**Product:** a tray that carries one 2.5-inch drive into a server bay and lets it be swapped while the server runs.

**Who and why**
- Data-centre technicians swap drives from the cold aisle, one-handed and without tools. Four drive screws on the bench are acceptable.
- 200,000 a year.

**Must fit**
- Drive to SFF-8201: 69.85 ±0.25 mm wide, up to 100.45 long, 7 to 15 high, four M3 side holes.
- Bay: 73.4 mm between walls; trays repeat every 18.5 mm.
- Right wall: a cut-out 6 mm long, its front edge 3.9 mm behind the bay's front, 4 to 10.5 mm above the tray's underside.
- Seated, the drive's connector end lies 117.4 mm behind the bay's front.
- Two status LEDs on the backplane, 1 mm above the tray's underside, 22.6 and 30.2 mm left of centre. Both must be readable at the front.

**Targets**
- Plugging resists with up to 50 N; the hand gives 25 N at most.
- At least 2.5 mm of assisted travel, in and out.
- Release force 10 N at most.
- The grip stands at least 30 mm out in use, and 8 mm at most when shut.
- Withstands a 50 N finger pull on the grip, open or shut.
- Empty mass 60 g at most.
- Drive heat 10 W; air, front to rear, warms by 12 K at most.
- Radio leakage: vent holes 6 mm across at most; earthing points round the bay's mouth 10 mm apart at most.
- Earthed at least 10 mm before the end of insertion.
- No rattle in the bay.
- Moulded parts over 1 g: UL 94 V-0.

**Maker**
- A strip-metal and small-moulding shop with bench assembly.
- Its press dies only pierce straight holes; shaped holes need a second operation.
- Its strip-forming machines can carry a closed slot across one bend only.

## Design

**What the brief fixes**

Positions run back from the front face of the metal frame (x), left from the centreline (y) and up from the underside (z).

- Side room: (73.4 − 70.1)/2 = 1.65 mm between the widest drive and each wall, running clearance included.
- Front room: 117.4 − 100.45 = 17 mm between the bay's front and the longest drive. Grip, lock, shielding and fastenings share it.
- Load cases: 50 N from the connector, and 50 N from a finger on the grip, shut or pulled against its open stop. The open stop turns out to be the hardest case.

**1. An open steel U carries the drive**

A full floor would be stiffer, but closing the 47.8 mm between the flanges adds 47.8 × 104 × 0.8 mm of steel, 31 g. That takes a tray of about 49 g to 80 g, against a limit of 60.

Moulded rails lose on the side room. With 0.3 mm of running clearance, 1.35 mm is left, and even a screw head 1.2 mm high leaves only 0.15 mm beneath it, where plastic would creep and the screw loosen.

So the frame is 0.8 mm galvanised steel, 72.8 mm wide. Dimples pressed 0.55 mm inward leave 70.1 mm between them and give the screw heads their depth. Heads 1.2 mm high lie 0.1 mm under the rail's face. The price is a special low-head screw: an ordinary ISO 7046 head, 1.65 mm high, would stand 0.35 mm proud and catch on the bay.

The drive hangs with its base at z = 1.5, so a 15 mm drive ends level with the 16.5 mm rails.

**2. A cam lever does the plugging**

A plain pull tab would ask the hand for the full 50 N. A lever across the front has 47.1 mm from pivot to tip, and its hook reaches 7.6 mm the other way, into the bay's cut-out. Closing against 50 N takes at most 50 × 7.6/47.1 = 8 N. The latch's ramp adds about 5 N.

Opened by 60 degrees, the heel bears on the bay's front and levers the tray out by 3.1 mm. The hook can still catch the cut-out's edge with the tray 3.6 mm out, so it always catches when the heel touches first.

**3. The open stop sizes the pivot**

A lug on the hub meets a pillar in the bezel, 5.3 mm from the pin. A 50 N pull becomes 50 × 47.1/5.3 = 444 N there, and about 490 N on the pin.

- *Handle:* the lug's root sees 444 × 1.9/13.7 = 62 MPa. PC-ABS yields at about 55, so the handle is PBT with 30% glass, V-0.
- *Pin:* 3.5 mm, bent to about 265 MPa. Soft 304 would yield; hard-drawn wire doesn't.
- *Bezel:* PC-ABS V-0. Its floor and roof are thickened at the pin. The floor takes about 290 N on 2.6 × 3.5 mm, 32 MPa.

**4. A separate latch holds the handle**

A snap on the handle's own tip would save a piece, but the finger pull that it should resist is also the pull that would free it. A latch sliding sideways separates the two.

Its bolt overlaps the handle's keeper by 1.4 mm and travels 2.3, so it clears by 0.9. The spring, 0.4 mm wire with eight active coils, gives about 1 N/mm: 2 N at rest and 4.5 N fully pushed. Ramps on bolt and keeper let the handle close without touching the latch. A torsion spring round the pin brings the handle out for the fingers.

**5. Shielding that also earths the tray**

A 0.1 mm stainless panel covers the front of the frame's web. It has the same 36 vents, 3.7 mm wide and 4.8 corner to corner. Its top folds back into 16 fingers at a pitch of 4.2 mm. They stand to z = 19.0, and the next tray at 18.5 presses them by 0.5. A lower lip gives the neighbour's fingers bare metal to touch.

A closed slot can cross only one bend, so a 0.4 mm tie remains behind the fold.

On each side, two fingers bow 0.7 mm out of the rail. They enter the bay 15 mm before the tray is home.

**6. Springs against rattle**

A leaf in each rail stands inward when the tray is empty. The drive pushes its tip back, which bows its knee through a window against the bay's wall. The flat of the tail sits in a 0.2 mm recess, below the sliding face. Its step over the recess's edge stands 0.2 mm proud, and can rub when the tray is pushed to one side.

**7. Light without electronics**

LEDs on the tray would need a circuit and a connector. Between flange and drive there is 0.7 mm, which takes 0.5 mm plastic fibre under 0.1 mm tape. The fibres fork to 7.6 mm apart to meet the LEDs, and end at two clear guides in the latch.

**How the pieces are made**

- *Frame:* progressive die. Reliefs under the screws keep the dimples clear of the flange bend; countersinking follows in a jig.
- *Shield, leaves, side fingers:* pierced and folded from 301 strip of their own width, with inside bends of at least four thicknesses.
- *Bezel, handle, latch:* injection moulded with slides and 0.6 degrees of draft on the deep faces.
- *Light guides:* moulded in a polished tool, gated away from the optical ends.
- *Pin:* headed from wire. *Coil springs:* coiled from 0.4 mm wire. *Label:* die-cut PET.
- *Bought:* fibre and 12 mm polyimide tape, cut to length.

**Order of assembly**

1. Weld the side fingers and the shield to the frame.
2. Put the torsion spring in the handle on a slave pin, set both in the bezel, and press in the pin from above.
3. Press the light guides into the latch, add its spring, and snap it into the bezel.
4. Slide the bezel into the shield, whose top then traps the pin. Heat-stake four 3.4 mm pegs behind the web. Screws would add 800,000 pieces a year.
5. Feed the leaves through their slits and weld them. Earlier, they would stand in the staking tool's way.
6. Lay the fibres, tape them down, and add the label.

**Check against the brief**

- Drive and bay fit: met. There is 0.3 mm a side in the bay, 0.1 at the leaves' steps, and 1.5 mm between the staked heads and the longest drive. The connector end lies 12.2 + 91.2 + 14 = 117.4 mm back, and the hook, 5.2 mm high, enters the 6.5 mm cut-out.
- One hand, no tools: met as drawn. The thumb slides the latch, the spring brings the handle out, and the same hand pulls.
- Hand force 25 N: met by calculation, about 13 N.
- Assisted travel 2.5 mm: met, 3.1.
- Release 10 N: met by calculation, about 4.5 N plus friction.
- Grip: met, 39 mm out when open and 5.4 when shut.
- 50 N on the grip: to be tested. The pin's seats, at 32 MPa, are a tight place. The bezel's stop pillar, 2.7 mm thick, takes the 444 N, and its bending must be worked out before release. Pushed crosswise when open, the handle also loads the upper or lower pegs: 50 × 52/7.7 = 338 N on two. The one on the pivot's side may take 70% of it, 240 N or 26 MPa.
- Mass 60 g: met, about 49.
- Cooling: to be tested. 10 W at 12 K needs 0.69 l/s. The vents open 40% of the front, but the windows in handle and latch only about 30%, and the bolt and spring barrel stand behind them. The air runs at 1.9 m/s or more there.
- Vent holes 6 mm: met, 4.8. Earthing points 10 mm: met at nominal sizes, 9.7 at the top corners. The gap there is 3.8 + 4.8 = 8.6 seen from the front, but the side fingers touch 4.4 further back: √(8.6² + 4.4²) = 9.7. With the tray's front 0.3 mm to one side it is √(8.9² + 4.4²) = 9.9, so the tolerances on the fingers' places still have to be added up. Side fingers 0.6 mm lower would turn the nominal 9.7 into about 10.2. The gap at the bottom corners is 8.5.
- Earthed 10 mm early: met, 15.
- Rattle: to be tested, as the leaves' pressure depends on the bay's real width. The shut handle keeps 0.4 mm of play at its tip, which lets the latch click in reliably. Only the torsion spring takes this up; if the handle chatters in the test, that spring must be stiffer.
- LEDs readable: to be tested.
- V-0: not shown yet. The grades of bezel, handle and latch carry it, but their data sheets must cover the thinnest walls, such as the bezel's 0.7 mm under the fibres.
- 200,000 a year: not shown. The bench time, with 800,000 holes to countersink, needs a sum.

design.py (build123d, millimetres) builds the pieces and their assembly, and ends with product, the parts list, where each made piece names the folder of its shop programs. Its other words: bodies: what moves as one, the first standing still; joins: how the copies of a body hold; joints: a tree, each at 0 in the pose drawn; after: joints that move first; holds_by: the pair that keeps a setting, or hand, or load; flexible: thin and springy; stops: copies that meet at the end of a range; springs: their two ends; order: each copy with the way it comes from, and how far; show: about six seconds of the product at work; set: formed after fitting; part_of: the larger machine; limbs: a latch, tab or flap that bends as part of its piece; yearly: how many are made in a year; spec: the ratings, loads, sizes and flows of such a product; turn: leaves its place by turning; tools: tool points with their payload.

FILE: design.py
"""2.5-inch hot-swap drive tray. x runs back from the front of the frame's web; +y is the latch's side."""
from math import radians, tan

from build123d import *


def about(middle, size):
    return middle - size / 2, middle + size / 2


# Frame
height, length, half_w = 16.5, 104, 36.4  # a drive of 15 ends level with rails and bezel
sheet, bend_r = 0.8, 0.65
inner_y, corner, mid_z = half_w - sheet, sheet + bend_r, height / 2
drive_z = 1.5  # the drive hangs on its screws, clear of flanges, fibres and film
screw_xs, screw_z = (14.6, 14.6 + 76.6), drive_z + 3  # SFF-8201: M3 side holes, 76.6 apart and 3 above the drive's base
dimple_d, dimple_h = 4.9, inner_y - 70.1 / 2  # SFF-8201: the drive is 69.85 wide, 70.1 at most
# The tray takes low-head drive screws, 90 degrees and 5 across, no ISO 7046 heads; M3 x 4 enters the drive 2.75, and M3 x 3 is for drives of 7
screw_m, screw_head_h, screw_under = 3, 1.2, 0.1  # the head lies under the rail's face, clear of the bay's wall
screw_d, sink_d = 3.3, screw_m + 2 * (screw_head_h + screw_under - dimple_h)  # the dimples are countersunk in a jig instead of in the die
upper_d, upper_z = 3, 13.9
end_r, step_xs, step_h = 5, (2.3, 97.3), 0.3
flange_x, relief_l, relief_y = sheet + corner, 8, 33.3  # the reliefs under the dimples take the whole bend
left_flange_y, right_flange_y = 19.8, 28
toe_x, toe_y, taper_x = 105.5, 33.2, 96
left_flange = [(flange_x, half_w), (flange_x, left_flange_y), (toe_x, left_flange_y), (toe_x, toe_y), (length, toe_y), (length, half_w)]
right_flange = [(flange_x, half_w), (flange_x, right_flange_y), (taper_x, right_flange_y), (length, toe_y), (length, half_w)]
web_y, web_z, notch_y = 33.8, 0.2, (24.4, 28.5)  # the light fibres pass through the notch
tab_y, tab_z, tab_r, tab_hole = (right_flange_y, 33.8), 7.3, 1, 3.7  # each flange turns up behind the web and closes the corner
leaf_z, window_r = 4.7, 0.4
window_x, window_h, slit_x, slit_h = (24.6, 48.6), 4.8, (56.7, 58.5), 4.6
seat_x, seat_w, seat_h = (58.8, 74.8), 4.1, 0.2  # the leaf's seat is embossed instead of coined
locator_xs, locator_d = (64, 69), 1.8  # for the pins of the welding jig
contact_z, contact_dz, contact_slot_x, contact_slot_h = 8.6, 3.7, 8, 3.4  # high enough to keep the earthing gap at the top corners under 10
gauge_x, gauge_d = 9.8, 1.6
small_d, small_pitch, small_dz, small_rows = 1.2, 2.55, 2.9, ((50.1, 3), (60.6, 6))
small_holes = [(x + i * small_pitch, leaf_z + dz, small_d) for x, count in small_rows for i in range(count) for dz in (-small_dz, small_dz)]
small_holes += [(3.6, contact_z, small_d), (6.6, contact_z, gauge_d), (gauge_x, contact_z, gauge_d), (9.4, contact_z + 5.9, small_d), (11.6, contact_z + 5.9, small_d),
                (11.6, 10.5, small_d), (10.9, 5, small_d), (9.4, leaf_z - small_dz, small_d)]
vent, vent_r, vent_pitch, vent_columns = 3.7, 0.5, 4.5, 12  # 40% of the front
vent_ys = [(i - (vent_columns - 1) / 2) * vent_pitch for i in range(vent_columns)]
vents = [(about(y, vent), about(mid_z + j * vent_pitch, vent)) for y in vent_ys for j in (1, 0, -1)]
vents[-1] = (vents[-1][0], (corner + sheet, vents[-1][1][1]))  # the vent over the notch is shorter
peg_y, peg_dz, peg_d, peg_r, peg_hole, peg_head_d, peg_head_h = 30.7, 3.85, 3.4, 0.2, 3.8, 5.6, 1.6
pegs = [(y, mid_z + dz) for y in (-peg_y, peg_y) for dz in (-peg_dz, peg_dz)]

# Pieces of spring strip: their middle lines, and the radii of these at the bends.
# They stand free until the drive, the bay's walls and the next tray press them.
shield_t, shield_w, recess_z = 0.1, 65.8, height - 0.6
lip_x = -5  # the lower lip, on which the next tray's fingers bear
apex_x = -13.2  # where top and fingers would meet: the fold is opened to a radius of 4 thicknesses
shield_line = [(lip_x, shield_t / 2), (-shield_t / 2, shield_t / 2), (-shield_t / 2, recess_z + shield_t / 2),
               (apex_x, recess_z + shield_t / 2), (-1.3, 19.1), (3.5, 17)]
shield_radii = [4.5 * shield_t] * 3 + [2]
finger_count, finger_gap, finger_pitch = 16, 1.4, 4.2
tie_x, bar_x = (-9.6, -9.2), 2.8  # a closed slot can cross only one bend, so a thin tie stays behind the fold
finger_gap_ys = [(i + 1 - finger_count / 2) * finger_pitch for i in range(finger_count - 1)]
contact_t, contact_w, contact_root_x = 0.1, 2.8, 8.4
contact_line, contact_radii = [(11.2, -contact_t / 2), (7, -contact_t / 2), (3, 1.8), (0.3, 0.5)], [4.5 * contact_t, 3]
leaf_t, leaf_w, leaf_corner = 0.15, 4, 0.5
tail_y = sheet - seat_h + leaf_t / 2
leaf_line = [(74.5, tail_y), (60.5, tail_y), (58.2, 0.95), (57.1, -leaf_t / 2), (38.3, -leaf_t / 2), (29.4, -6.3), (28, -6.5)]
leaf_radii = [4.5 * leaf_t] * 5

# Film and label
film_x, film_y, film_t, ridge_r = (3, toe_x), about(26.7, 12), 0.1, 1.2
label_x, label_z, label_t = (58.7, 86.2), (1.5, 15.5), 0.1  # it lies flat over the back of the leaf's seat

# Bezel
draft, play = 0.6, 0.2
back_x, front_x, back_wall_x = -shield_t, -12.2, -1.6
floor_z, roof_z = about(mid_z, 2 * vent_pitch + vent)
wall_y, rib = 34.9, 1.2
pivot_corner_r, latch_corner_r, edge_r = 3.5, 1, 0.3
recess_x, recess_y = -10.9, 33.5
port_x, port_z = -3.8, 11.6
air_y, strut_ys, strut_w = vent_ys[-1] + vent / 2, (-2 * vent_pitch, 2 * vent_pitch), 1  # the struts stand on bars of the web
pivot = (-8.6, -31.3)
boss_z = (2.7, 14)  # floor and roof are thicker where they carry the pin
stop_x, stop_dy, hook_room = -4.4, 2, 0.5
pin_d, pin_z, pin_l, pin_point, pin_grip, pin_head_d, pin_head_h = 3.5, 0.1, 15.7, 0.2, 0.04, 4.5, 1
pin_profile = [(0, 0), (pin_d / 2 - pin_point, 0), (pin_d / 2, pin_point), (pin_d / 2, pin_l - pin_head_h),
               (pin_head_d / 2, pin_l - pin_head_h), (pin_head_d / 2, pin_l), (0, pin_l)]

# The face that handle and latch share
face_x, sunk_x, plate_x = -14.3, -13.3, -12.3
face_z, inside_z = (play, height - play), (floor_z + play, roof_z - play)
chamfer_z, sill_z, head_z, brow_z = 2.7, 4.1, 12.4, 13.4
handle_end_y = 15.8
latch_end_y = handle_end_y + play

# Handle; hub, cam and spring are measured from the pivot
swing = 60  # in a bay that ends level with the bezel, the heel ejects the tray by 3.1, and the hook draws it in from 3.6 or more at a ratio of 7
heel_y, heel_tip = -23, (-17.6, -34.2)
heel_end = [(-17.2, -35), (-16.5, -35), (-15.1, -34.1), (-13.5, -33.6)]
heel_back = [(-13.7, -30.6), (plate_x, -28.2)]
heel_core, heel_core_z = [(-13.3, -25.6), (-12, -25.6), (-12, -31.6), (-15, -31.6)], 12.6
tag_rim, tag_depth = 0.7, 0.3
post_y, window_end_y, grip_z = (-12, -10), -22.4, 11.4
rib_depth = 1  # behind the pivot
rib_x = pivot[0] + rib_depth
hub_r, hub_bore, hub_step, hub_z, ledge_z = 3.4, pin_d + play, 1.6, (boss_z[0] + play, boss_z[1] - play), 10.8
lug = [(0, stop_dy), (6.4, stop_dy), (6.4, 1.2), (2.7, -1.8)]  # as it lies on the stop when open; long enough to bear 50 N on the handle
cam_arc = [(heel_end[3][0] - pivot[0], heel_end[3][1] - pivot[1]), (-2.5, -4.2), (0.3, -5.2)]
hub_outline = [cam_arc[0], (-3, -3.5), (hub_step, -3.5), (hub_step, 0), (rib_depth, 0), (rib_depth, 8), (-4.2, 8.8), (-5.7, 3)]
hook = [(0.4, -7.6), (2.1, -7.2), (4.1, -4.8)]
cam_z, hook_bevel, hook_r = (4.6, 9.8), 0.6, 0.3
catch_x, catch_gap, catch_overlap, catch_land, catch_ramp = -9.5, 0.3, 1.4, 0.2, 2.6
keeper_x, keeper_y = catch_x + catch_gap, 13
coil_wire, coil_r, coil_pitch, coil_turns, coil_preload = 0.4, 2.2, 0.45, 5, 90
coil_room, coil_room_y = 2.6, 6.6
leg_angles, leg_lengths = (92, 66), (5.75, 4.95)  # the legs on the handle and on the bezel
coil_angle = 360 * coil_turns + 180 + leg_angles[1] - leg_angles[0]
coil_rise = coil_pitch * coil_angle / 360
leg_ways = [Vector(1, 0).rotate(Axis.Z, angle) for angle in leg_angles]
leg_roots = [leg_ways[0].rotate(Axis.Z, 90) * coil_r, leg_ways[1].rotate(Axis.Z, -90) * coil_r + Vector(0, 0, coil_rise)]
leg_tips = [root + way * reach for root, way, reach in zip(leg_roots, leg_ways, leg_lengths)]
coil_at = Vector(*pivot, ledge_z + coil_wire / 2)

# Latch
travel, latch_post_y = 2.3, 18.2
thumb_x, thumb_tip_y, thumb_root_y = -16.5, (30.5, 33.3), (29.5, 33.9)
bolt_z = (sill_z + 2 * play, grip_z - 2 * play)
arms = {"upper snap": ((latch_end_y, 21), 1), "lower snap": ((latch_end_y, 21), -1), "thumb snap": ((24.5, 28.5), 1)}  # in y, and up or down
arm_t, arm_root_x, arm_end_x, barb_x, barb_h, barb_land = 1.3, -11.5, -2, -4.2, 0.9, 0.5
guide_x, guide_wall, barrel_d, barrel_bore = -4.8, 1.5, 6, 3.6
spring_x, spring_y, spring_free, spring_d, spring_wire = -8, (26.4, wall_y), 10.5, 3.4, 0.4

# Lights: two fibres run under the film from the backplane's LEDs, which they fork to meet, to two guides in the latch
light_mid_y, light_pitch, light_w, light_z = 26.45, 2.3, 1.3, (1.5, 3)
light_ys = about(light_mid_y, light_pitch)
light_end_x, light_end_z, light_end_l, light_room = -8, (0.4, 1.7), 0.8, 0.4  # the end of the bezel's notch traps the guides in the latch
light_play, light_grip = 0.1, 0.1
hood_y = (light_ys[0] - light_w / 2 - rib, thumb_root_y[0] + play)
fibre_d, fibre_room, fork_x, fork_pitch, fork_r = 0.5, 1, (86, 101), 7.6, 20
fibre_z = sheet + fibre_d / 2

seat = (Align.CENTER, Align.CENTER, Align.MIN)


def span(a, b, r=0, mode=Mode.ADD):
    """A rectangle from a[0] to a[1] and from b[0] to b[1]."""
    w, h = a[1] - a[0], b[1] - b[0]
    with Locations((sum(a) / 2, sum(b) / 2)):
        RectangleRounded(w, h, r, mode=mode) if r else Rectangle(w, h, mode=mode)


def outline(points):
    """A polygon through the points, whichever way round they run."""
    turn = sum(a[0] * b[1] - a[1] * b[0] for a, b in zip(points, points[1:] + points[:1]))
    Polygon(*(points if turn > 0 else points[::-1]), align=None)


def across(x):
    """The plane for sketches in y and z."""
    return Plane.YZ.offset(x)


def along(y):
    """The plane for sketches in x and z; they extrude toward -y."""
    return Plane.XZ.offset(-y)


def at_pivot(z):
    return Plane(origin=(*pivot, z))


def strip_section(line, radii, thickness):
    with BuildSketch() as section:
        with BuildLine():
            FilletPolyline(*line, radius=radii)
        trace(line_width=thickness)
    return section.sketch


def web_openings():
    with BuildSketch() as openings:
        for ys, zs in vents:
            span(ys, zs, vent_r)
        with Locations(*pegs):
            Circle(peg_hole / 2)
    return openings.sketch


def half_frame(flange_outline):
    """Half the web, one rail and its flange."""
    mid, bend, top = sheet / 2, [bend_r + sheet / 2], height + step_h
    with BuildPart() as half:
        with BuildSketch():
            add(strip_section([(mid, 0), (mid, half_w - mid), (length, half_w - mid)], bend, sheet))
        extrude(amount=top)
        with BuildSketch(along(half_w)) as side:
            outline([(0, corner), (length, corner), (length, top), (step_xs[1] + step_h, top), (step_xs[1], height),
                     (step_xs[0], height), (step_xs[0] - step_h, height - step_h), (0, height - step_h)])
            fillet(side.vertices().group_by(Axis.X)[-1].sort_by(Axis.Y)[-1], end_r)
        extrude(amount=half_w, mode=Mode.INTERSECT)
        with BuildSketch(across(0)):
            span((0, web_y), (web_z, corner))
        extrude(amount=sheet)
        # flange, with its bend relieved under the screws
        with BuildPart():
            with BuildSketch(across(flange_x)):
                add(strip_section([(half_w - mid, mid_z), (half_w - mid, mid), (0, mid)], bend, sheet))
            extrude(amount=toe_x)
            with BuildSketch():
                outline(flange_outline)
                for x in screw_xs:
                    span(about(x, relief_l), (relief_y, half_w), mode=Mode.SUBTRACT)
            extrude(amount=corner, mode=Mode.INTERSECT)
        with BuildPart() as tab:
            with BuildSketch(along(tab_y[1])):
                add(strip_section([(sheet + mid, tab_z), (sheet + mid, mid), (flange_x + sheet, mid)], bend, sheet))
            extrude(amount=tab_y[1] - tab_y[0])
            fillet(tab.edges().filter_by(Axis.X).group_by(Axis.Z)[-1], tab_r)
            with Locations(across(sheet) * Pos(peg_y, mid_z - peg_dz)):
                Cylinder(tab_hole / 2, sheet, align=seat, mode=Mode.SUBTRACT)
        # the leaf's seat and the screws' dimples are pressed in from outside
        for y, mode in ((inner_y, Mode.ADD), (half_w, Mode.SUBTRACT)):
            with BuildSketch(along(y)):
                span((seat_x[0] - seat_h, seat_x[1] + seat_h), about(leaf_z, seat_w + 2 * seat_h), window_r + seat_h)
            extrude(amount=seat_h, taper=45, mode=mode)
            with Locations(*[along(y) * Pos(x, screw_z) for x in screw_xs]):
                Cone(dimple_d / 2 + dimple_h, dimple_d / 2, dimple_h, align=seat, mode=mode)
        # windows and holes
        with BuildSketch(along(half_w)):
            span(window_x, about(leaf_z, window_h), window_r)
            span(slit_x, about(leaf_z, slit_h), window_r)
            for dz in (-contact_dz, contact_dz):
                span((-sheet, contact_slot_x), about(contact_z + dz, contact_slot_h), window_r)
            for x, z, d in small_holes + [(x, upper_z, upper_d) for x in screw_xs] + [(x, leaf_z, locator_d) for x in locator_xs]:
                with Locations((x, z)):
                    Circle(d / 2)
        extrude(amount=half_w - web_y, mode=Mode.SUBTRACT)
        with Locations(*[along(half_w - dimple_h) * Pos(x, screw_z) for x in screw_xs]):
            Cone(sink_d / 2, screw_d / 2, (sink_d - screw_d) / 2, align=seat, mode=Mode.SUBTRACT)
            Cylinder(screw_d / 2, sheet, align=seat, mode=Mode.SUBTRACT)
    return half.part


def make_frame():
    with BuildPart() as frame:
        add([half_frame(left_flange), half_frame(right_flange).mirror(Plane.XZ)])
        with BuildSketch(across(0)):
            add(web_openings())
            span(notch_y, (-corner, corner), window_r)
        extrude(amount=sheet, mode=Mode.SUBTRACT)
    return frame.part


def make_shield():
    with BuildPart() as shield:
        with BuildSketch(along(0)):
            add(strip_section(shield_line, shield_radii, shield_t))
        extrude(amount=shield_w / 2, both=True)
        # gaps between the fingers: through the fold, and along the arch as far as the bar that ties their ends
        for z, xs in ((recess_z, (front_x, tie_x[0])), (height, (tie_x[1], bar_x))):
            with BuildSketch(Plane.XY.offset(z)):
                for y in finger_gap_ys:
                    span(xs, about(y, finger_gap))
            extrude(amount=height, mode=Mode.SUBTRACT)
        with BuildSketch(across(back_x)):
            add(web_openings())
            with Locations(*[(y, fibre_z) for y in light_ys]):
                Circle((fibre_d + play) / 2)
        extrude(amount=shield_t, mode=Mode.SUBTRACT)
    return shield.part


def make_side_contact():
    """y = 0 is the rail's inner face. The two fingers stand free until the bay's wall presses them in."""
    with BuildPart() as contact:
        with BuildSketch():
            add(strip_section(contact_line, contact_radii, contact_t))
        extrude(amount=contact_dz + contact_w / 2, both=True)
        with BuildSketch(along(0)):
            span((0, contact_root_x), about(0, 2 * contact_dz - contact_w))
            with Locations((gauge_x, 0)):
                Circle(gauge_d / 2)
        extrude(amount=contact_root_x, both=True, mode=Mode.SUBTRACT)
    return contact.part


def make_leaf_spring():
    """y = 0 is the rail's inner face. The drive presses the tip flat, which bows the knee out against the bay's wall."""
    with BuildPart() as leaf:
        with BuildSketch():
            add(strip_section(leaf_line, leaf_radii, leaf_t))
        extrude(amount=leaf_w / 2, both=True)
        short_edges = leaf.edges().filter_by(lambda edge: edge.length < 2 * leaf_t).sort_by(Axis.X)
        fillet(short_edges[:2] + short_edges[-2:], leaf_corner)
        with BuildSketch(along(sheet + leaf_t)):
            with Locations(*[(x, 0) for x in locator_xs]):
                Circle(locator_d / 2)
        extrude(amount=sheet, mode=Mode.SUBTRACT)
    return leaf.part


def fibre_path(start_x, side=1):
    near, far = side * light_pitch / 2, side * fork_pitch / 2
    with BuildLine(mode=Mode.PRIVATE) as path:
        FilletPolyline((start_x, near), (fork_x[0], near), (fork_x[1], far), (toe_x, far), radius=fork_r)
    return path.wire()


def make_light_fibre():
    """y = 0 lies midway between the two fibres."""
    path = fibre_path(light_end_x + light_room)
    with BuildPart() as fibre:
        with BuildSketch(Plane(path @ 0, z_dir=path % 0)):
            Circle(fibre_d / 2)
        sweep(path=path)
    return fibre.part


def make_film():
    """Tape, rolled down over the fibres; y = 0 lies midway between them."""
    with BuildPart() as film:
        with BuildSketch():
            span(film_x, [y - light_mid_y for y in film_y])
        extrude(amount=film_t)
        for skin, mode in ((film_t, Mode.ADD), (0, Mode.SUBTRACT)):
            for side in (1, -1):
                with BuildSketch(across(film_x[0])):
                    with Locations((side * light_pitch / 2, fibre_d - ridge_r)):
                        Circle(ridge_r + skin)
                    span(about(0, fork_pitch), (0, height), mode=Mode.INTERSECT)
                sweep(path=fibre_path(film_x[0], side), mode=mode)
    return film.part


def make_label():
    with BuildPart() as label:
        Box(label_x[1] - label_x[0], label_z[1] - label_z[0], label_t, align=Align.MIN)
    return label.part


def bezel_room():
    """The room for latch and handle, open at the side for the cam, with a channel in its floor for each fibre."""
    out_y, (low, high) = -half_w - 1, boss_z
    with BuildPart() as room:
        with BuildSketch(across(back_wall_x)):
            outline([(wall_y, floor_z), (wall_y, roof_z), (-air_y, roof_z), (-air_y, high), (-wall_y, high), (-wall_y, port_z),
                     (out_y, port_z), (out_y, low), (-air_y, low), (-air_y, floor_z)])
            for y in light_ys:
                span(about(y, fibre_room), (sheet, floor_z))
        extrude(amount=front_x - back_wall_x, taper=-draft)
        with BuildSketch(across(port_x)):
            span((out_y, pivot[1]), (mid_z, high + (back_wall_x - port_x) * tan(radians(draft))))
        extrude(amount=front_x - port_x, taper=-draft)
    return room.part


def make_bezel(staked=True):
    lean = (back_x - front_x) * tan(radians(draft))
    with BuildPart() as bezel:
        with BuildSketch() as plan:
            outline([(back_x, -half_w), (back_x, half_w), (front_x, half_w - lean), (front_x, lean - half_w)])
            pivot_corner, latch_corner = plan.vertices().group_by(Axis.X)[0].sort_by(Axis.Y)
            fillet(pivot_corner, pivot_corner_r)
            fillet(latch_corner, latch_corner_r)
        extrude(amount=height)
        fillet(bezel.edges().filter_by(Plane.XY).filter_by(lambda edge: edge.center().X < back_wall_x), edge_r)
        add(bezel_room(), mode=Mode.SUBTRACT)
        # air windows over the whole field of vents, the fibres' ways in, and room for the open hook
        with BuildSketch(across(back_wall_x)):
            span((-air_y, air_y), (floor_z, roof_z))
            for y in strut_ys:
                span(about(y, strut_w), (0, height), mode=Mode.SUBTRACT)
            for y in light_ys:
                span(about(y, fibre_room), (sheet, floor_z))
        extrude(amount=back_x - back_wall_x, taper=-draft, mode=Mode.SUBTRACT)
        with BuildSketch(across(back_wall_x)):
            span((-wall_y - play, pivot[1]), (cam_z[0] - 2 * play, cam_z[1] + 2 * play))
        extrude(amount=hook_room, taper=draft, mode=Mode.SUBTRACT)
        # the shield's seat runs over top, back and underside
        with BuildSketch(along(0)) as shield_seat:
            outline([(lip_x - play, 0), (lip_x - play, shield_t), (back_x, shield_t), (back_x, recess_z), (recess_x, recess_z),
                     (recess_x, height), (sheet, height), (sheet, 0)])
            fillet(shield_seat.vertices().group_by(Axis.X)[-2], shield_radii[0])
        extrude(amount=recess_y, both=True, mode=Mode.SUBTRACT)
        # slots for the latch's barbs, whose ends are its inner stop, and the notch for its light guides
        for ys, way in arms.values():
            with BuildSketch(Plane.XY.offset(mid_z)):
                span((barb_x - play / 2, arm_end_x + play), (ys[0], ys[1] + travel + play))
            extrude(amount=way * height, mode=Mode.SUBTRACT)
        with BuildSketch():
            span((front_x, light_end_x + light_room), (hood_y[0] - play, hood_y[1] + travel + play))
        extrude(amount=floor_z, mode=Mode.SUBTRACT)
        # the pin's holes, and the seat of its head
        with Locations(at_pivot(0)):
            Cylinder((pin_d - pin_grip) / 2, height, align=seat, mode=Mode.SUBTRACT)
        with Locations(at_pivot(pin_z + pin_l - pin_head_h)):
            Cylinder(pin_head_d / 2, height, align=seat, mode=Mode.SUBTRACT)
        # the handle's stop, a pillar from floor to roof
        with BuildSketch(across(back_wall_x)):
            span((pivot[1] + stop_dy, -air_y), (boss_z[0] - play, boss_z[1] + play))
        extrude(amount=stop_x - back_wall_x, taper=draft)
        # pegs, heat-staked over shield and web; the lower ones hold the corner tabs too
        stock = 0 if staked else peg_head_h * (peg_head_d / peg_d) ** 2
        for y, z in pegs:
            grip_x = 2 * sheet if z < tab_z else sheet
            with BuildSketch(across(back_x)), Locations((y, z)):
                Circle(peg_d / 2)
            extrude(amount=grip_x - back_x + stock, taper=draft)
            fillet(bezel.edges(Select.LAST).filter_by(GeomType.CIRCLE).group_by(Axis.X)[0], peg_r)
            if staked:
                with Locations(across(grip_x) * Pos(y, z)):
                    Cylinder(peg_head_d / 2, peg_head_h, align=seat)
    return bezel.part


def face_recess(ys):
    """The shallow trough across the face, with its sloping sill."""
    with BuildPart() as recess:
        with BuildSketch(along(ys[1])):
            outline([(face_x, chamfer_z), (sunk_x, sill_z), (sunk_x, brow_z), (face_x, brow_z)])
        extrude(amount=ys[1] - ys[0])
    return recess.part

def make_handle():
    heel = Vector(heel_tip) - Vector(face_x, heel_y)
    with BuildPart() as handle:
        with BuildSketch(Plane.XY.offset(face_z[0])):
            with BuildLine():
                Polyline(heel_end[3], *heel_back, (plate_x, handle_end_y), (face_x, handle_end_y), (face_x, heel_y), heel_tip, *heel_end[:2])
                ThreePointArc(*heel_end[1:])
            make_face()
        extrude(amount=face_z[1] - face_z[0], dir=(0, 0, 1))
        add(face_recess((window_end_y, handle_end_y)), mode=Mode.SUBTRACT)
        with BuildSketch(across(plate_x)):
            span((post_y[1], handle_end_y), (sill_z, grip_z))
            span((window_end_y, post_y[0]), (sill_z, head_z))
        extrude(amount=face_x - plate_x, taper=-draft, mode=Mode.SUBTRACT)
        # recess for a tag on the heel
        with BuildSketch(Plane(Vector(face_x, heel_y, mid_z) + heel / 2, x_dir=heel, z_dir=(-heel.Y, heel.X))):
            Rectangle(heel.length - 2 * tag_rim, face_z[1] - face_z[0] - 2 * tag_rim)
        extrude(amount=tag_depth, mode=Mode.SUBTRACT)
        # ribs behind the face
        with BuildSketch(across(plate_x)):
            span((heel_y - rib, handle_end_y), (inside_z[0], sill_z))
            span((heel_y - rib, handle_end_y), (head_z, inside_z[1]))
            span(post_y, inside_z)
            span((keeper_y, handle_end_y), (grip_z, head_z))
        extrude(amount=rib_x - plate_x, taper=draft)
        # keeper: the latch's bolt catches its front; on closing, their ramps push the latch aside
        with BuildSketch(Plane.XY.offset(sill_z - rib)):
            end_x = keeper_x + catch_ramp
            outline([(keeper_x, keeper_y), (keeper_x, handle_end_y - play / 2), (keeper_x + catch_land, handle_end_y - play / 2),
                     (end_x, handle_end_y - catch_overlap - 2 * play), (end_x, keeper_y)])
        extrude(amount=head_z - sill_z + 2 * rib)
        # hub, and the lug that meets the bezel's stop
        with BuildSketch(at_pivot(hub_z[0])) as hub:
            outline(hub_outline)
            fillet(hub.vertices().sort_by_distance(hub_outline[1])[0], hub_r)
            Circle(hub_r)
        extrude(amount=hub_z[1] - hub_z[0])
        with BuildSketch(at_pivot(hub_z[0])), Locations(Rot(Z=-swing)):
            outline(lug)
        extrude(amount=ledge_z - hub_z[0])
        # cam, whose hook bears in the wall of the bay
        with BuildPart():
            with BuildSketch(at_pivot(0)) as cam:
                with BuildLine():
                    ThreePointArc(*cam_arc)
                    Polyline(cam_arc[2], *hook, (0, 0), cam_arc[0])
                make_face()
                fillet(cam.vertices().sort_by(Axis.Y)[:4], hook_r)
            extrude(amount=height, dir=(0, 0, 1))
            with BuildSketch(across(face_x)):
                lobe, tip = pivot[1] + cam_arc[2][1], pivot[1] + hook[0][1]
                outline([(pivot[1], cam_z[0] - play), (lobe, cam_z[0]), (tip, cam_z[0] + hook_bevel),
                         (tip, cam_z[1] - hook_bevel), (lobe, cam_z[1]), (pivot[1], cam_z[1] + play)])
            extrude(amount=-face_x, mode=Mode.INTERSECT)
        # room for the spring, bore, and coring from below
        with BuildSketch(at_pivot(ledge_z)):
            span((-coil_room, coil_room_y), (-coil_room, coil_room_y))
            span((hub_step, coil_room_y), (-coil_room_y, 0))
        extrude(amount=hub_z[1] - ledge_z, mode=Mode.SUBTRACT)
        with Locations(at_pivot(0)):
            Cylinder(hub_bore / 2, ledge_z, align=seat, mode=Mode.SUBTRACT)
        with BuildSketch():
            outline(heel_core)
        extrude(amount=heel_core_z, taper=draft, mode=Mode.SUBTRACT)
    return handle.part


def make_latch():
    side_y, stop_edge = thumb_root_y[0], wall_y - travel
    with BuildPart() as latch:
        with BuildSketch(across(face_x)):
            span((latch_end_y, side_y), face_z)
        extrude(amount=plate_x - face_x)
        add(face_recess((latch_end_y, side_y)), mode=Mode.SUBTRACT)
        # thumb rib
        for x, ys, inset in ((plate_x, thumb_root_y, 0), (face_x, (side_y, thumb_root_y[1] - edge_r), 0), (thumb_x, thumb_tip_y, play / 2)):
            with BuildSketch(across(x)):
                span(ys, (face_z[0] + inset, face_z[1] - inset))
        loft(ruled=True)
        with BuildSketch(across(face_x)):
            span((latch_post_y, side_y), (sill_z, head_z))
            for y in light_ys:
                span(about(y, light_w), light_z)
        extrude(amount=plate_x - face_x, mode=Mode.SUBTRACT)
        # post and bolt; the bolt's ramp runs right up to its catch, so that the handle either latches or springs back
        with BuildSketch(across(plate_x)):
            span((latch_end_y, latch_post_y), inside_z)
        extrude(amount=arm_root_x - plate_x)
        with BuildSketch(Plane.XY.offset(bolt_z[0])):
            tip_y = handle_end_y - play / 2 - catch_overlap
            outline([(plate_x, latch_end_y), (catch_x - catch_land, tip_y), (catch_x, tip_y), (catch_x, latch_post_y), (plate_x, latch_post_y)])
        extrude(amount=bolt_z[1] - bolt_z[0])
        # guide channel, whose edges are the outer stop; its hollow runs on into the thumb rib
        hollow_y, hollow_z = side_y + guide_wall, (inside_z[0] + guide_wall, inside_z[1] - guide_wall)
        with BuildSketch(across(plate_x)):
            span((side_y, stop_edge), inside_z)
            span((hollow_y, stop_edge), hollow_z, mode=Mode.SUBTRACT)
        extrude(amount=guide_x - plate_x, taper=draft)
        with BuildSketch(across(plate_x)):
            span((hollow_y, stop_edge - play), hollow_z)
        extrude(amount=thumb_x + guide_wall - plate_x, taper=draft, mode=Mode.SUBTRACT)
        # hood, with a wall between the two lights
        with BuildSketch(across(plate_x)):
            span(hood_y, (light_end_z[0], sill_z))
            for y in light_ys:
                span(about(y, light_w), (0, light_z[1]), mode=Mode.SUBTRACT)
        extrude(amount=light_end_x - plate_x, taper=draft)
        # the barrel in which the spring sits
        with BuildSketch(along(side_y + play)), Locations((spring_x, mid_z)):
            Circle(barrel_d / 2)
        extrude(amount=side_y + play - spring_y[0] + rib)
        with BuildSketch(along(spring_y[0])), Locations((spring_x, mid_z)):
            Circle(barrel_bore / 2)
        extrude(amount=spring_y[0] - stop_edge, taper=-draft, mode=Mode.SUBTRACT)
        # snap arms, whose barbs run in the bezel's slots
        for ys, way in arms.values():
            top = inside_z[1] - mid_z
            profile = [(plate_x, top), (barb_x, top), (barb_x, top + barb_h), (barb_x + barb_land, top + barb_h), (arm_end_x, top - play / 2),
                       (arm_end_x, top - arm_t + play), (plate_x, top - arm_t)]
            with BuildSketch(along(ys[1])):
                outline([(x, mid_z + way * z) for x, z in profile])
            extrude(amount=ys[1] - ys[0])
    return latch.part


def make_light_guide():
    """A cranked bar with two barbs. Its rear end faces a fibre, and its nose fills a window of the latch."""
    (low, high), (end_low, end_high) = light_z, light_end_z
    bar, barb = (light_w - light_play) / 2, (light_w + light_grip) / 2
    nose_x, crank_x = face_x + play / 2, light_end_x - light_end_l
    with BuildPart() as guide:
        with BuildSketch(along(0)):
            outline([(nose_x, low), (plate_x, low), (crank_x, end_low), (light_end_x, end_low), (light_end_x, end_high), (crank_x, end_high),
                     (plate_x, high), (nose_x + high - chamfer_z, high), (nose_x, chamfer_z)])
        extrude(amount=bar, both=True)
        with BuildSketch(Plane.XY.offset(low)):
            outline([(sunk_x, -bar), (plate_x - play, -barb), (plate_x - play, barb), (sunk_x, bar)])
        extrude(amount=high - low)
    return guide.part


def make_pivot_pin():
    """Pressed in from above until its head seats; the shield lies over the head and keeps it in."""
    with BuildPart() as pin:
        with BuildSketch(Plane.XZ):
            outline(pin_profile)
        revolve(axis=Axis.Z)
    return pin.part


def make_handle_spring():
    with BuildPart() as spring:
        with BuildLine() as wire:
            coil = Helix(coil_pitch, coil_rise, coil_r, mode=Mode.PRIVATE).rotate(Axis.Z, leg_angles[0] + 90)
            add(coil)
        with BuildSketch(Plane(coil @ 0, z_dir=coil % 0)):
            Circle(coil_wire / 2)
        sweep(path=wire.line, is_frenet=True)
        for end, tip in ((coil @ 0, leg_tips[0]), (coil @ 1, leg_tips[1])):
            extrude(spring.faces().filter_by(GeomType.PLANE).sort_by_distance(end)[0], amount=(tip - end).length, dir=tip - end)
    return spring.part


def make_latch_spring():
    with BuildPart() as spring:
        with BuildSketch():
            Circle(spring_d / 2)
            Circle(spring_d / 2 - spring_wire, mode=Mode.SUBTRACT)
        extrude(amount=spring_y[1] - spring_y[0])
    return spring.part


if __name__ == "__main__":
    leaf, contact, guide, fibre = make_leaf_spring(), make_side_contact(), make_light_guide(), make_light_fibre()
    assembly = Compound(children=[
        Location((0, 0, 0)) * make_frame(),  # Frame-1
        Location((0, inner_y, leaf_z)) * leaf,  # Leaf spring-1
        Location((0, -inner_y, leaf_z), (180, 0, 0)) * leaf,  # Leaf spring-2
        Location((0, inner_y, contact_z)) * contact,  # Side contact spring-1
        Location((0, -inner_y, contact_z), (180, 0, 0)) * contact,  # Side contact spring-2
        Location((0, 0, 0)) * make_shield(),  # EMI shield-1
        Location((0, 0, 0)) * make_bezel(),  # Bezel-1
        Location((0, 0, 0)) * make_handle(),  # Handle-1
        Location((*pivot, pin_z)) * make_pivot_pin(),  # Pivot pin-1
        Location(coil_at) * make_handle_spring(),  # Handle spring-1
        Location((0, 0, 0)) * make_latch(),  # Latch-1
        *[Location((0, y, 0)) * guide for y in light_ys],  # Light guide
        *[Location((0, light_mid_y, fibre_z), (turn, 0, 0)) * fibre for turn in (180, 0)],  # Light fibre
        Location((spring_x, spring_y[0], mid_z), (-90, 0, 0)) * make_latch_spring(),  # Latch spring-1
        Location((0, light_mid_y, sheet)) * make_film(),  # Insulating film-1
        Location((label_x[0], inner_y - seat_h, label_z[0]), (90, 0, 0)) * make_label(),  # Label-1
    ])

spring_steel, housing, black = "stainless spring steel 301", "PC-ABS V0", "#1c1c1e plastic"
lever_plastic = "PBT-GF30 V0"
product = {
    "name": "2.5-inch hot-swap drive tray",
    "yearly": 200000,
    "pieces": {
        "Frame": {"folder": "frame", "material": "galvanised steel DX51D", "finish": "zinc steel"},
        "Leaf spring": {"folder": "leaf_spring", "material": spring_steel, "finish": "stainless steel", "flexible": True},
        "Side contact spring": {"folder": "side_contact", "material": spring_steel, "finish": "stainless steel", "flexible": True},
        "EMI shield": {"folder": "shield", "material": spring_steel, "finish": "stainless steel", "flexible": True},
        "Bezel": {"folder": "bezel", "material": housing, "finish": black, "set": True},
        "Handle": {"folder": "handle", "material": lever_plastic, "finish": black},
        "Pivot pin": {"folder": "pivot_pin", "material": "stainless steel 304", "finish": "stainless steel"},  # hard-drawn wire
        "Handle spring": {"folder": "handle_spring", "material": spring_steel, "finish": "stainless steel"},
        "Latch": {"folder": "latch", "material": housing, "finish": black},
        "Light guide": {"folder": "light_guide", "material": "PC", "finish": "clear"},
        "Latch spring": {"folder": "latch_spring", "material": spring_steel, "finish": "stainless steel"},
        "Light fibre": {"bought": "plastic optical fibre 0.5, cut to length", "material": "acrylic", "finish": "clear", "flexible": True},
        "Insulating film": {"bought": "polyimide tape 12 x 0.1, UL 94 V0, cut to length", "material": "polyimide", "finish": "#dca818 plastic", "flexible": True},
        "Label": {"folder": "label", "material": "PET", "finish": "white plastic"},
    },
    "bodies": {"tray": ["Frame-1"], "handle": ["Handle-1"], "latch": ["Latch-1", "Light guide-1", "Light guide-2"]},
    "joins": [
        *[[f"{name}-{i}", "Frame-1", "weld"] for name in ("Leaf spring", "Side contact spring") for i in (1, 2)],  # two laser spots of 2.5 each; on the side springs, one across the root of each finger
        ["EMI shield-1", "Frame-1", "weld"],  # a laser spot between each pair of peg holes earths it; made from the front, before the bezel goes on
        ["Bezel-1", "Frame-1", "stake"],
        ["Pivot pin-1", "Bezel-1", "press"],
        *[[f"Light guide-{i}", "Latch-1", "press"] for i in (1, 2)],  # on their barbs
        *[[f"Light fibre-{i}", "Insulating film-1", "glue"] for i in (1, 2)],
        ["Insulating film-1", "Frame-1", "glue"],
        ["Label-1", "Frame-1", "glue"],
    ],
    "joints": [
        {"name": "release", "type": "slide", "on": "tray", "moves": "latch", "at": [spring_x, light_mid_y, mid_z], "axis": [0, 1, 0], "range": [0, travel]},
        {"name": "open", "type": "hinge", "on": "tray", "moves": "handle", "at": [*pivot, mid_z], "axis": [0, 0, 1], "range": [0, swing],
         "after": {"release": travel}, "holds_by": ["Handle-1", "Latch-1"]},  # only opening needs the latch slid first
    ],
    "limbs": [
        {"name": name, "of": "Latch-1", "box": [[arm_root_x + play, ys[0] - play, z - 1.6], [arm_end_x + play, ys[1] + play, z + 1.6]],
         "at": [arm_root_x, sum(ys) / 2, z], "axis": [0, way, 0], "range": [0, 5.5]}
        for name, (ys, way) in arms.items() for z in [mid_z + way * (inside_z[1] - arm_t / 2 - mid_z)]
    ],
    "stops": [
        {"joint": "release", "at": 0, "between": ["Latch-1", "Bezel-1"]},
        {"joint": "release", "at": travel, "between": ["Latch-1", "Bezel-1"]},
        {"joint": "open", "at": 0, "between": ["Handle-1", "Bezel-1"]},  # shut, the tip has 0.4 of play between bezel and catch
        {"joint": "open", "at": swing, "between": ["Handle-1", "Bezel-1"]},
    ],
    "springs": [
        {"copy": "Latch spring-1", "from": ["latch", [spring_x, spring_y[0], mid_z]], "to": ["tray", [spring_x, spring_y[1], mid_z]]},
        {"copy": "Handle spring-1", "from": ["handle", coil_at + leg_tips[0]], "to": ["tray", coil_at + leg_tips[1]]},
    ],
    "order": [
        {"put": ["Frame-1"]},
        *[{"put": [f"Side contact spring-{i}"], "from": [0.7, -side, 0], "travel": 10} for i, side in ((1, 1), (2, -1))],
        {"put": ["EMI shield-1"], "from": [-1, 0, 0], "travel": 10},
        {"group": "front", "steps": [
            {"put": ["Bezel-1"]},
            {"group": "lever", "steps": [{"put": ["Handle-1"]}, {"put": ["Handle spring-1"], "from": [0, 0, 1], "travel": 8}]},
            {"put": ["@lever"], "from": [-1, 0, 0], "travel": 15},  # a slave pin keeps the coil in line while its free leg is wound back
            {"put": ["Pivot pin-1"], "from": [0, 0, 1], "travel": 18},
            {"group": "slider", "steps": [{"put": ["Latch-1"]}, {"put": ["Light guide-1", "Light guide-2"], "from": [1, 0, 0], "travel": 15},
                                          {"put": ["Latch spring-1"], "from": [0, 1, 0], "travel": 12}]},
            {"put": ["@slider"], "from": [-1, 0, 0], "travel": 15},
        ]},
        {"put": ["@front"], "from": [-1, 0, 0], "travel": 20},  # staked before the leaves stand in the tool's way
        *[{"put": [f"Leaf spring-{i}"], "turn": {"at": [sum(slit_x) / 2, side * (half_w - sheet / 2), leaf_z], "axis": [0, 0, side], "angle": 90},
           "from": [0, -side, 0], "travel": 22} for i, side in ((1, 1), (2, -1))],  # fed through the slit and swung flat into its seat
        {"put": ["Light fibre-1", "Light fibre-2"], "path": [[12, 0, 0], [0, 0, 20]]},
        {"put": ["Insulating film-1"], "path": [[0, 0, 0.8], [toe_x, 0, 0]]},
        {"put": ["Label-1"], "from": [0, -1, 0], "travel": 10},
    ],
    "show": [
        {"move": {"release": travel}, "seconds": 0.8},
        {"move": {"open": swing}, "seconds": 1.2},
        {"move": {"release": 0}, "seconds": 0.8},
        {"move": {"open": 6}, "seconds": 1.6},
        {"move": {"release": travel}, "seconds": 0.4},  # on closing, it is the keeper's ramp that pushes the latch aside
        {"move": {"open": 0}, "seconds": 0.6},
        {"move": {"release": 0}, "seconds": 0.4},
    ],
    "part_of": "rack server",
    "spec": {
        "mates": [["Frame-1", "drive 2.5 bay"]],
        "swap": {"pull": [-1, 0, 0], "grip": "Handle-1", "release": "release", "tools": False},
        "air": {"in": [-1, 0, 0], "watts": 10, "rise": 12},  # the drive's heat
        "grams": 49,
        "loads": [
            {"joint": "open", "newtons": 50},  # a finger's full force
            {"on": "Handle-1", "newtons": 50, "way": [1, 0, 0], "at": [pivot[0] + hook[0][0], pivot[1] + hook[0][1], sum(cam_z) / 2]},  # on the hook: connector and contact fingers
        ],
    },
}
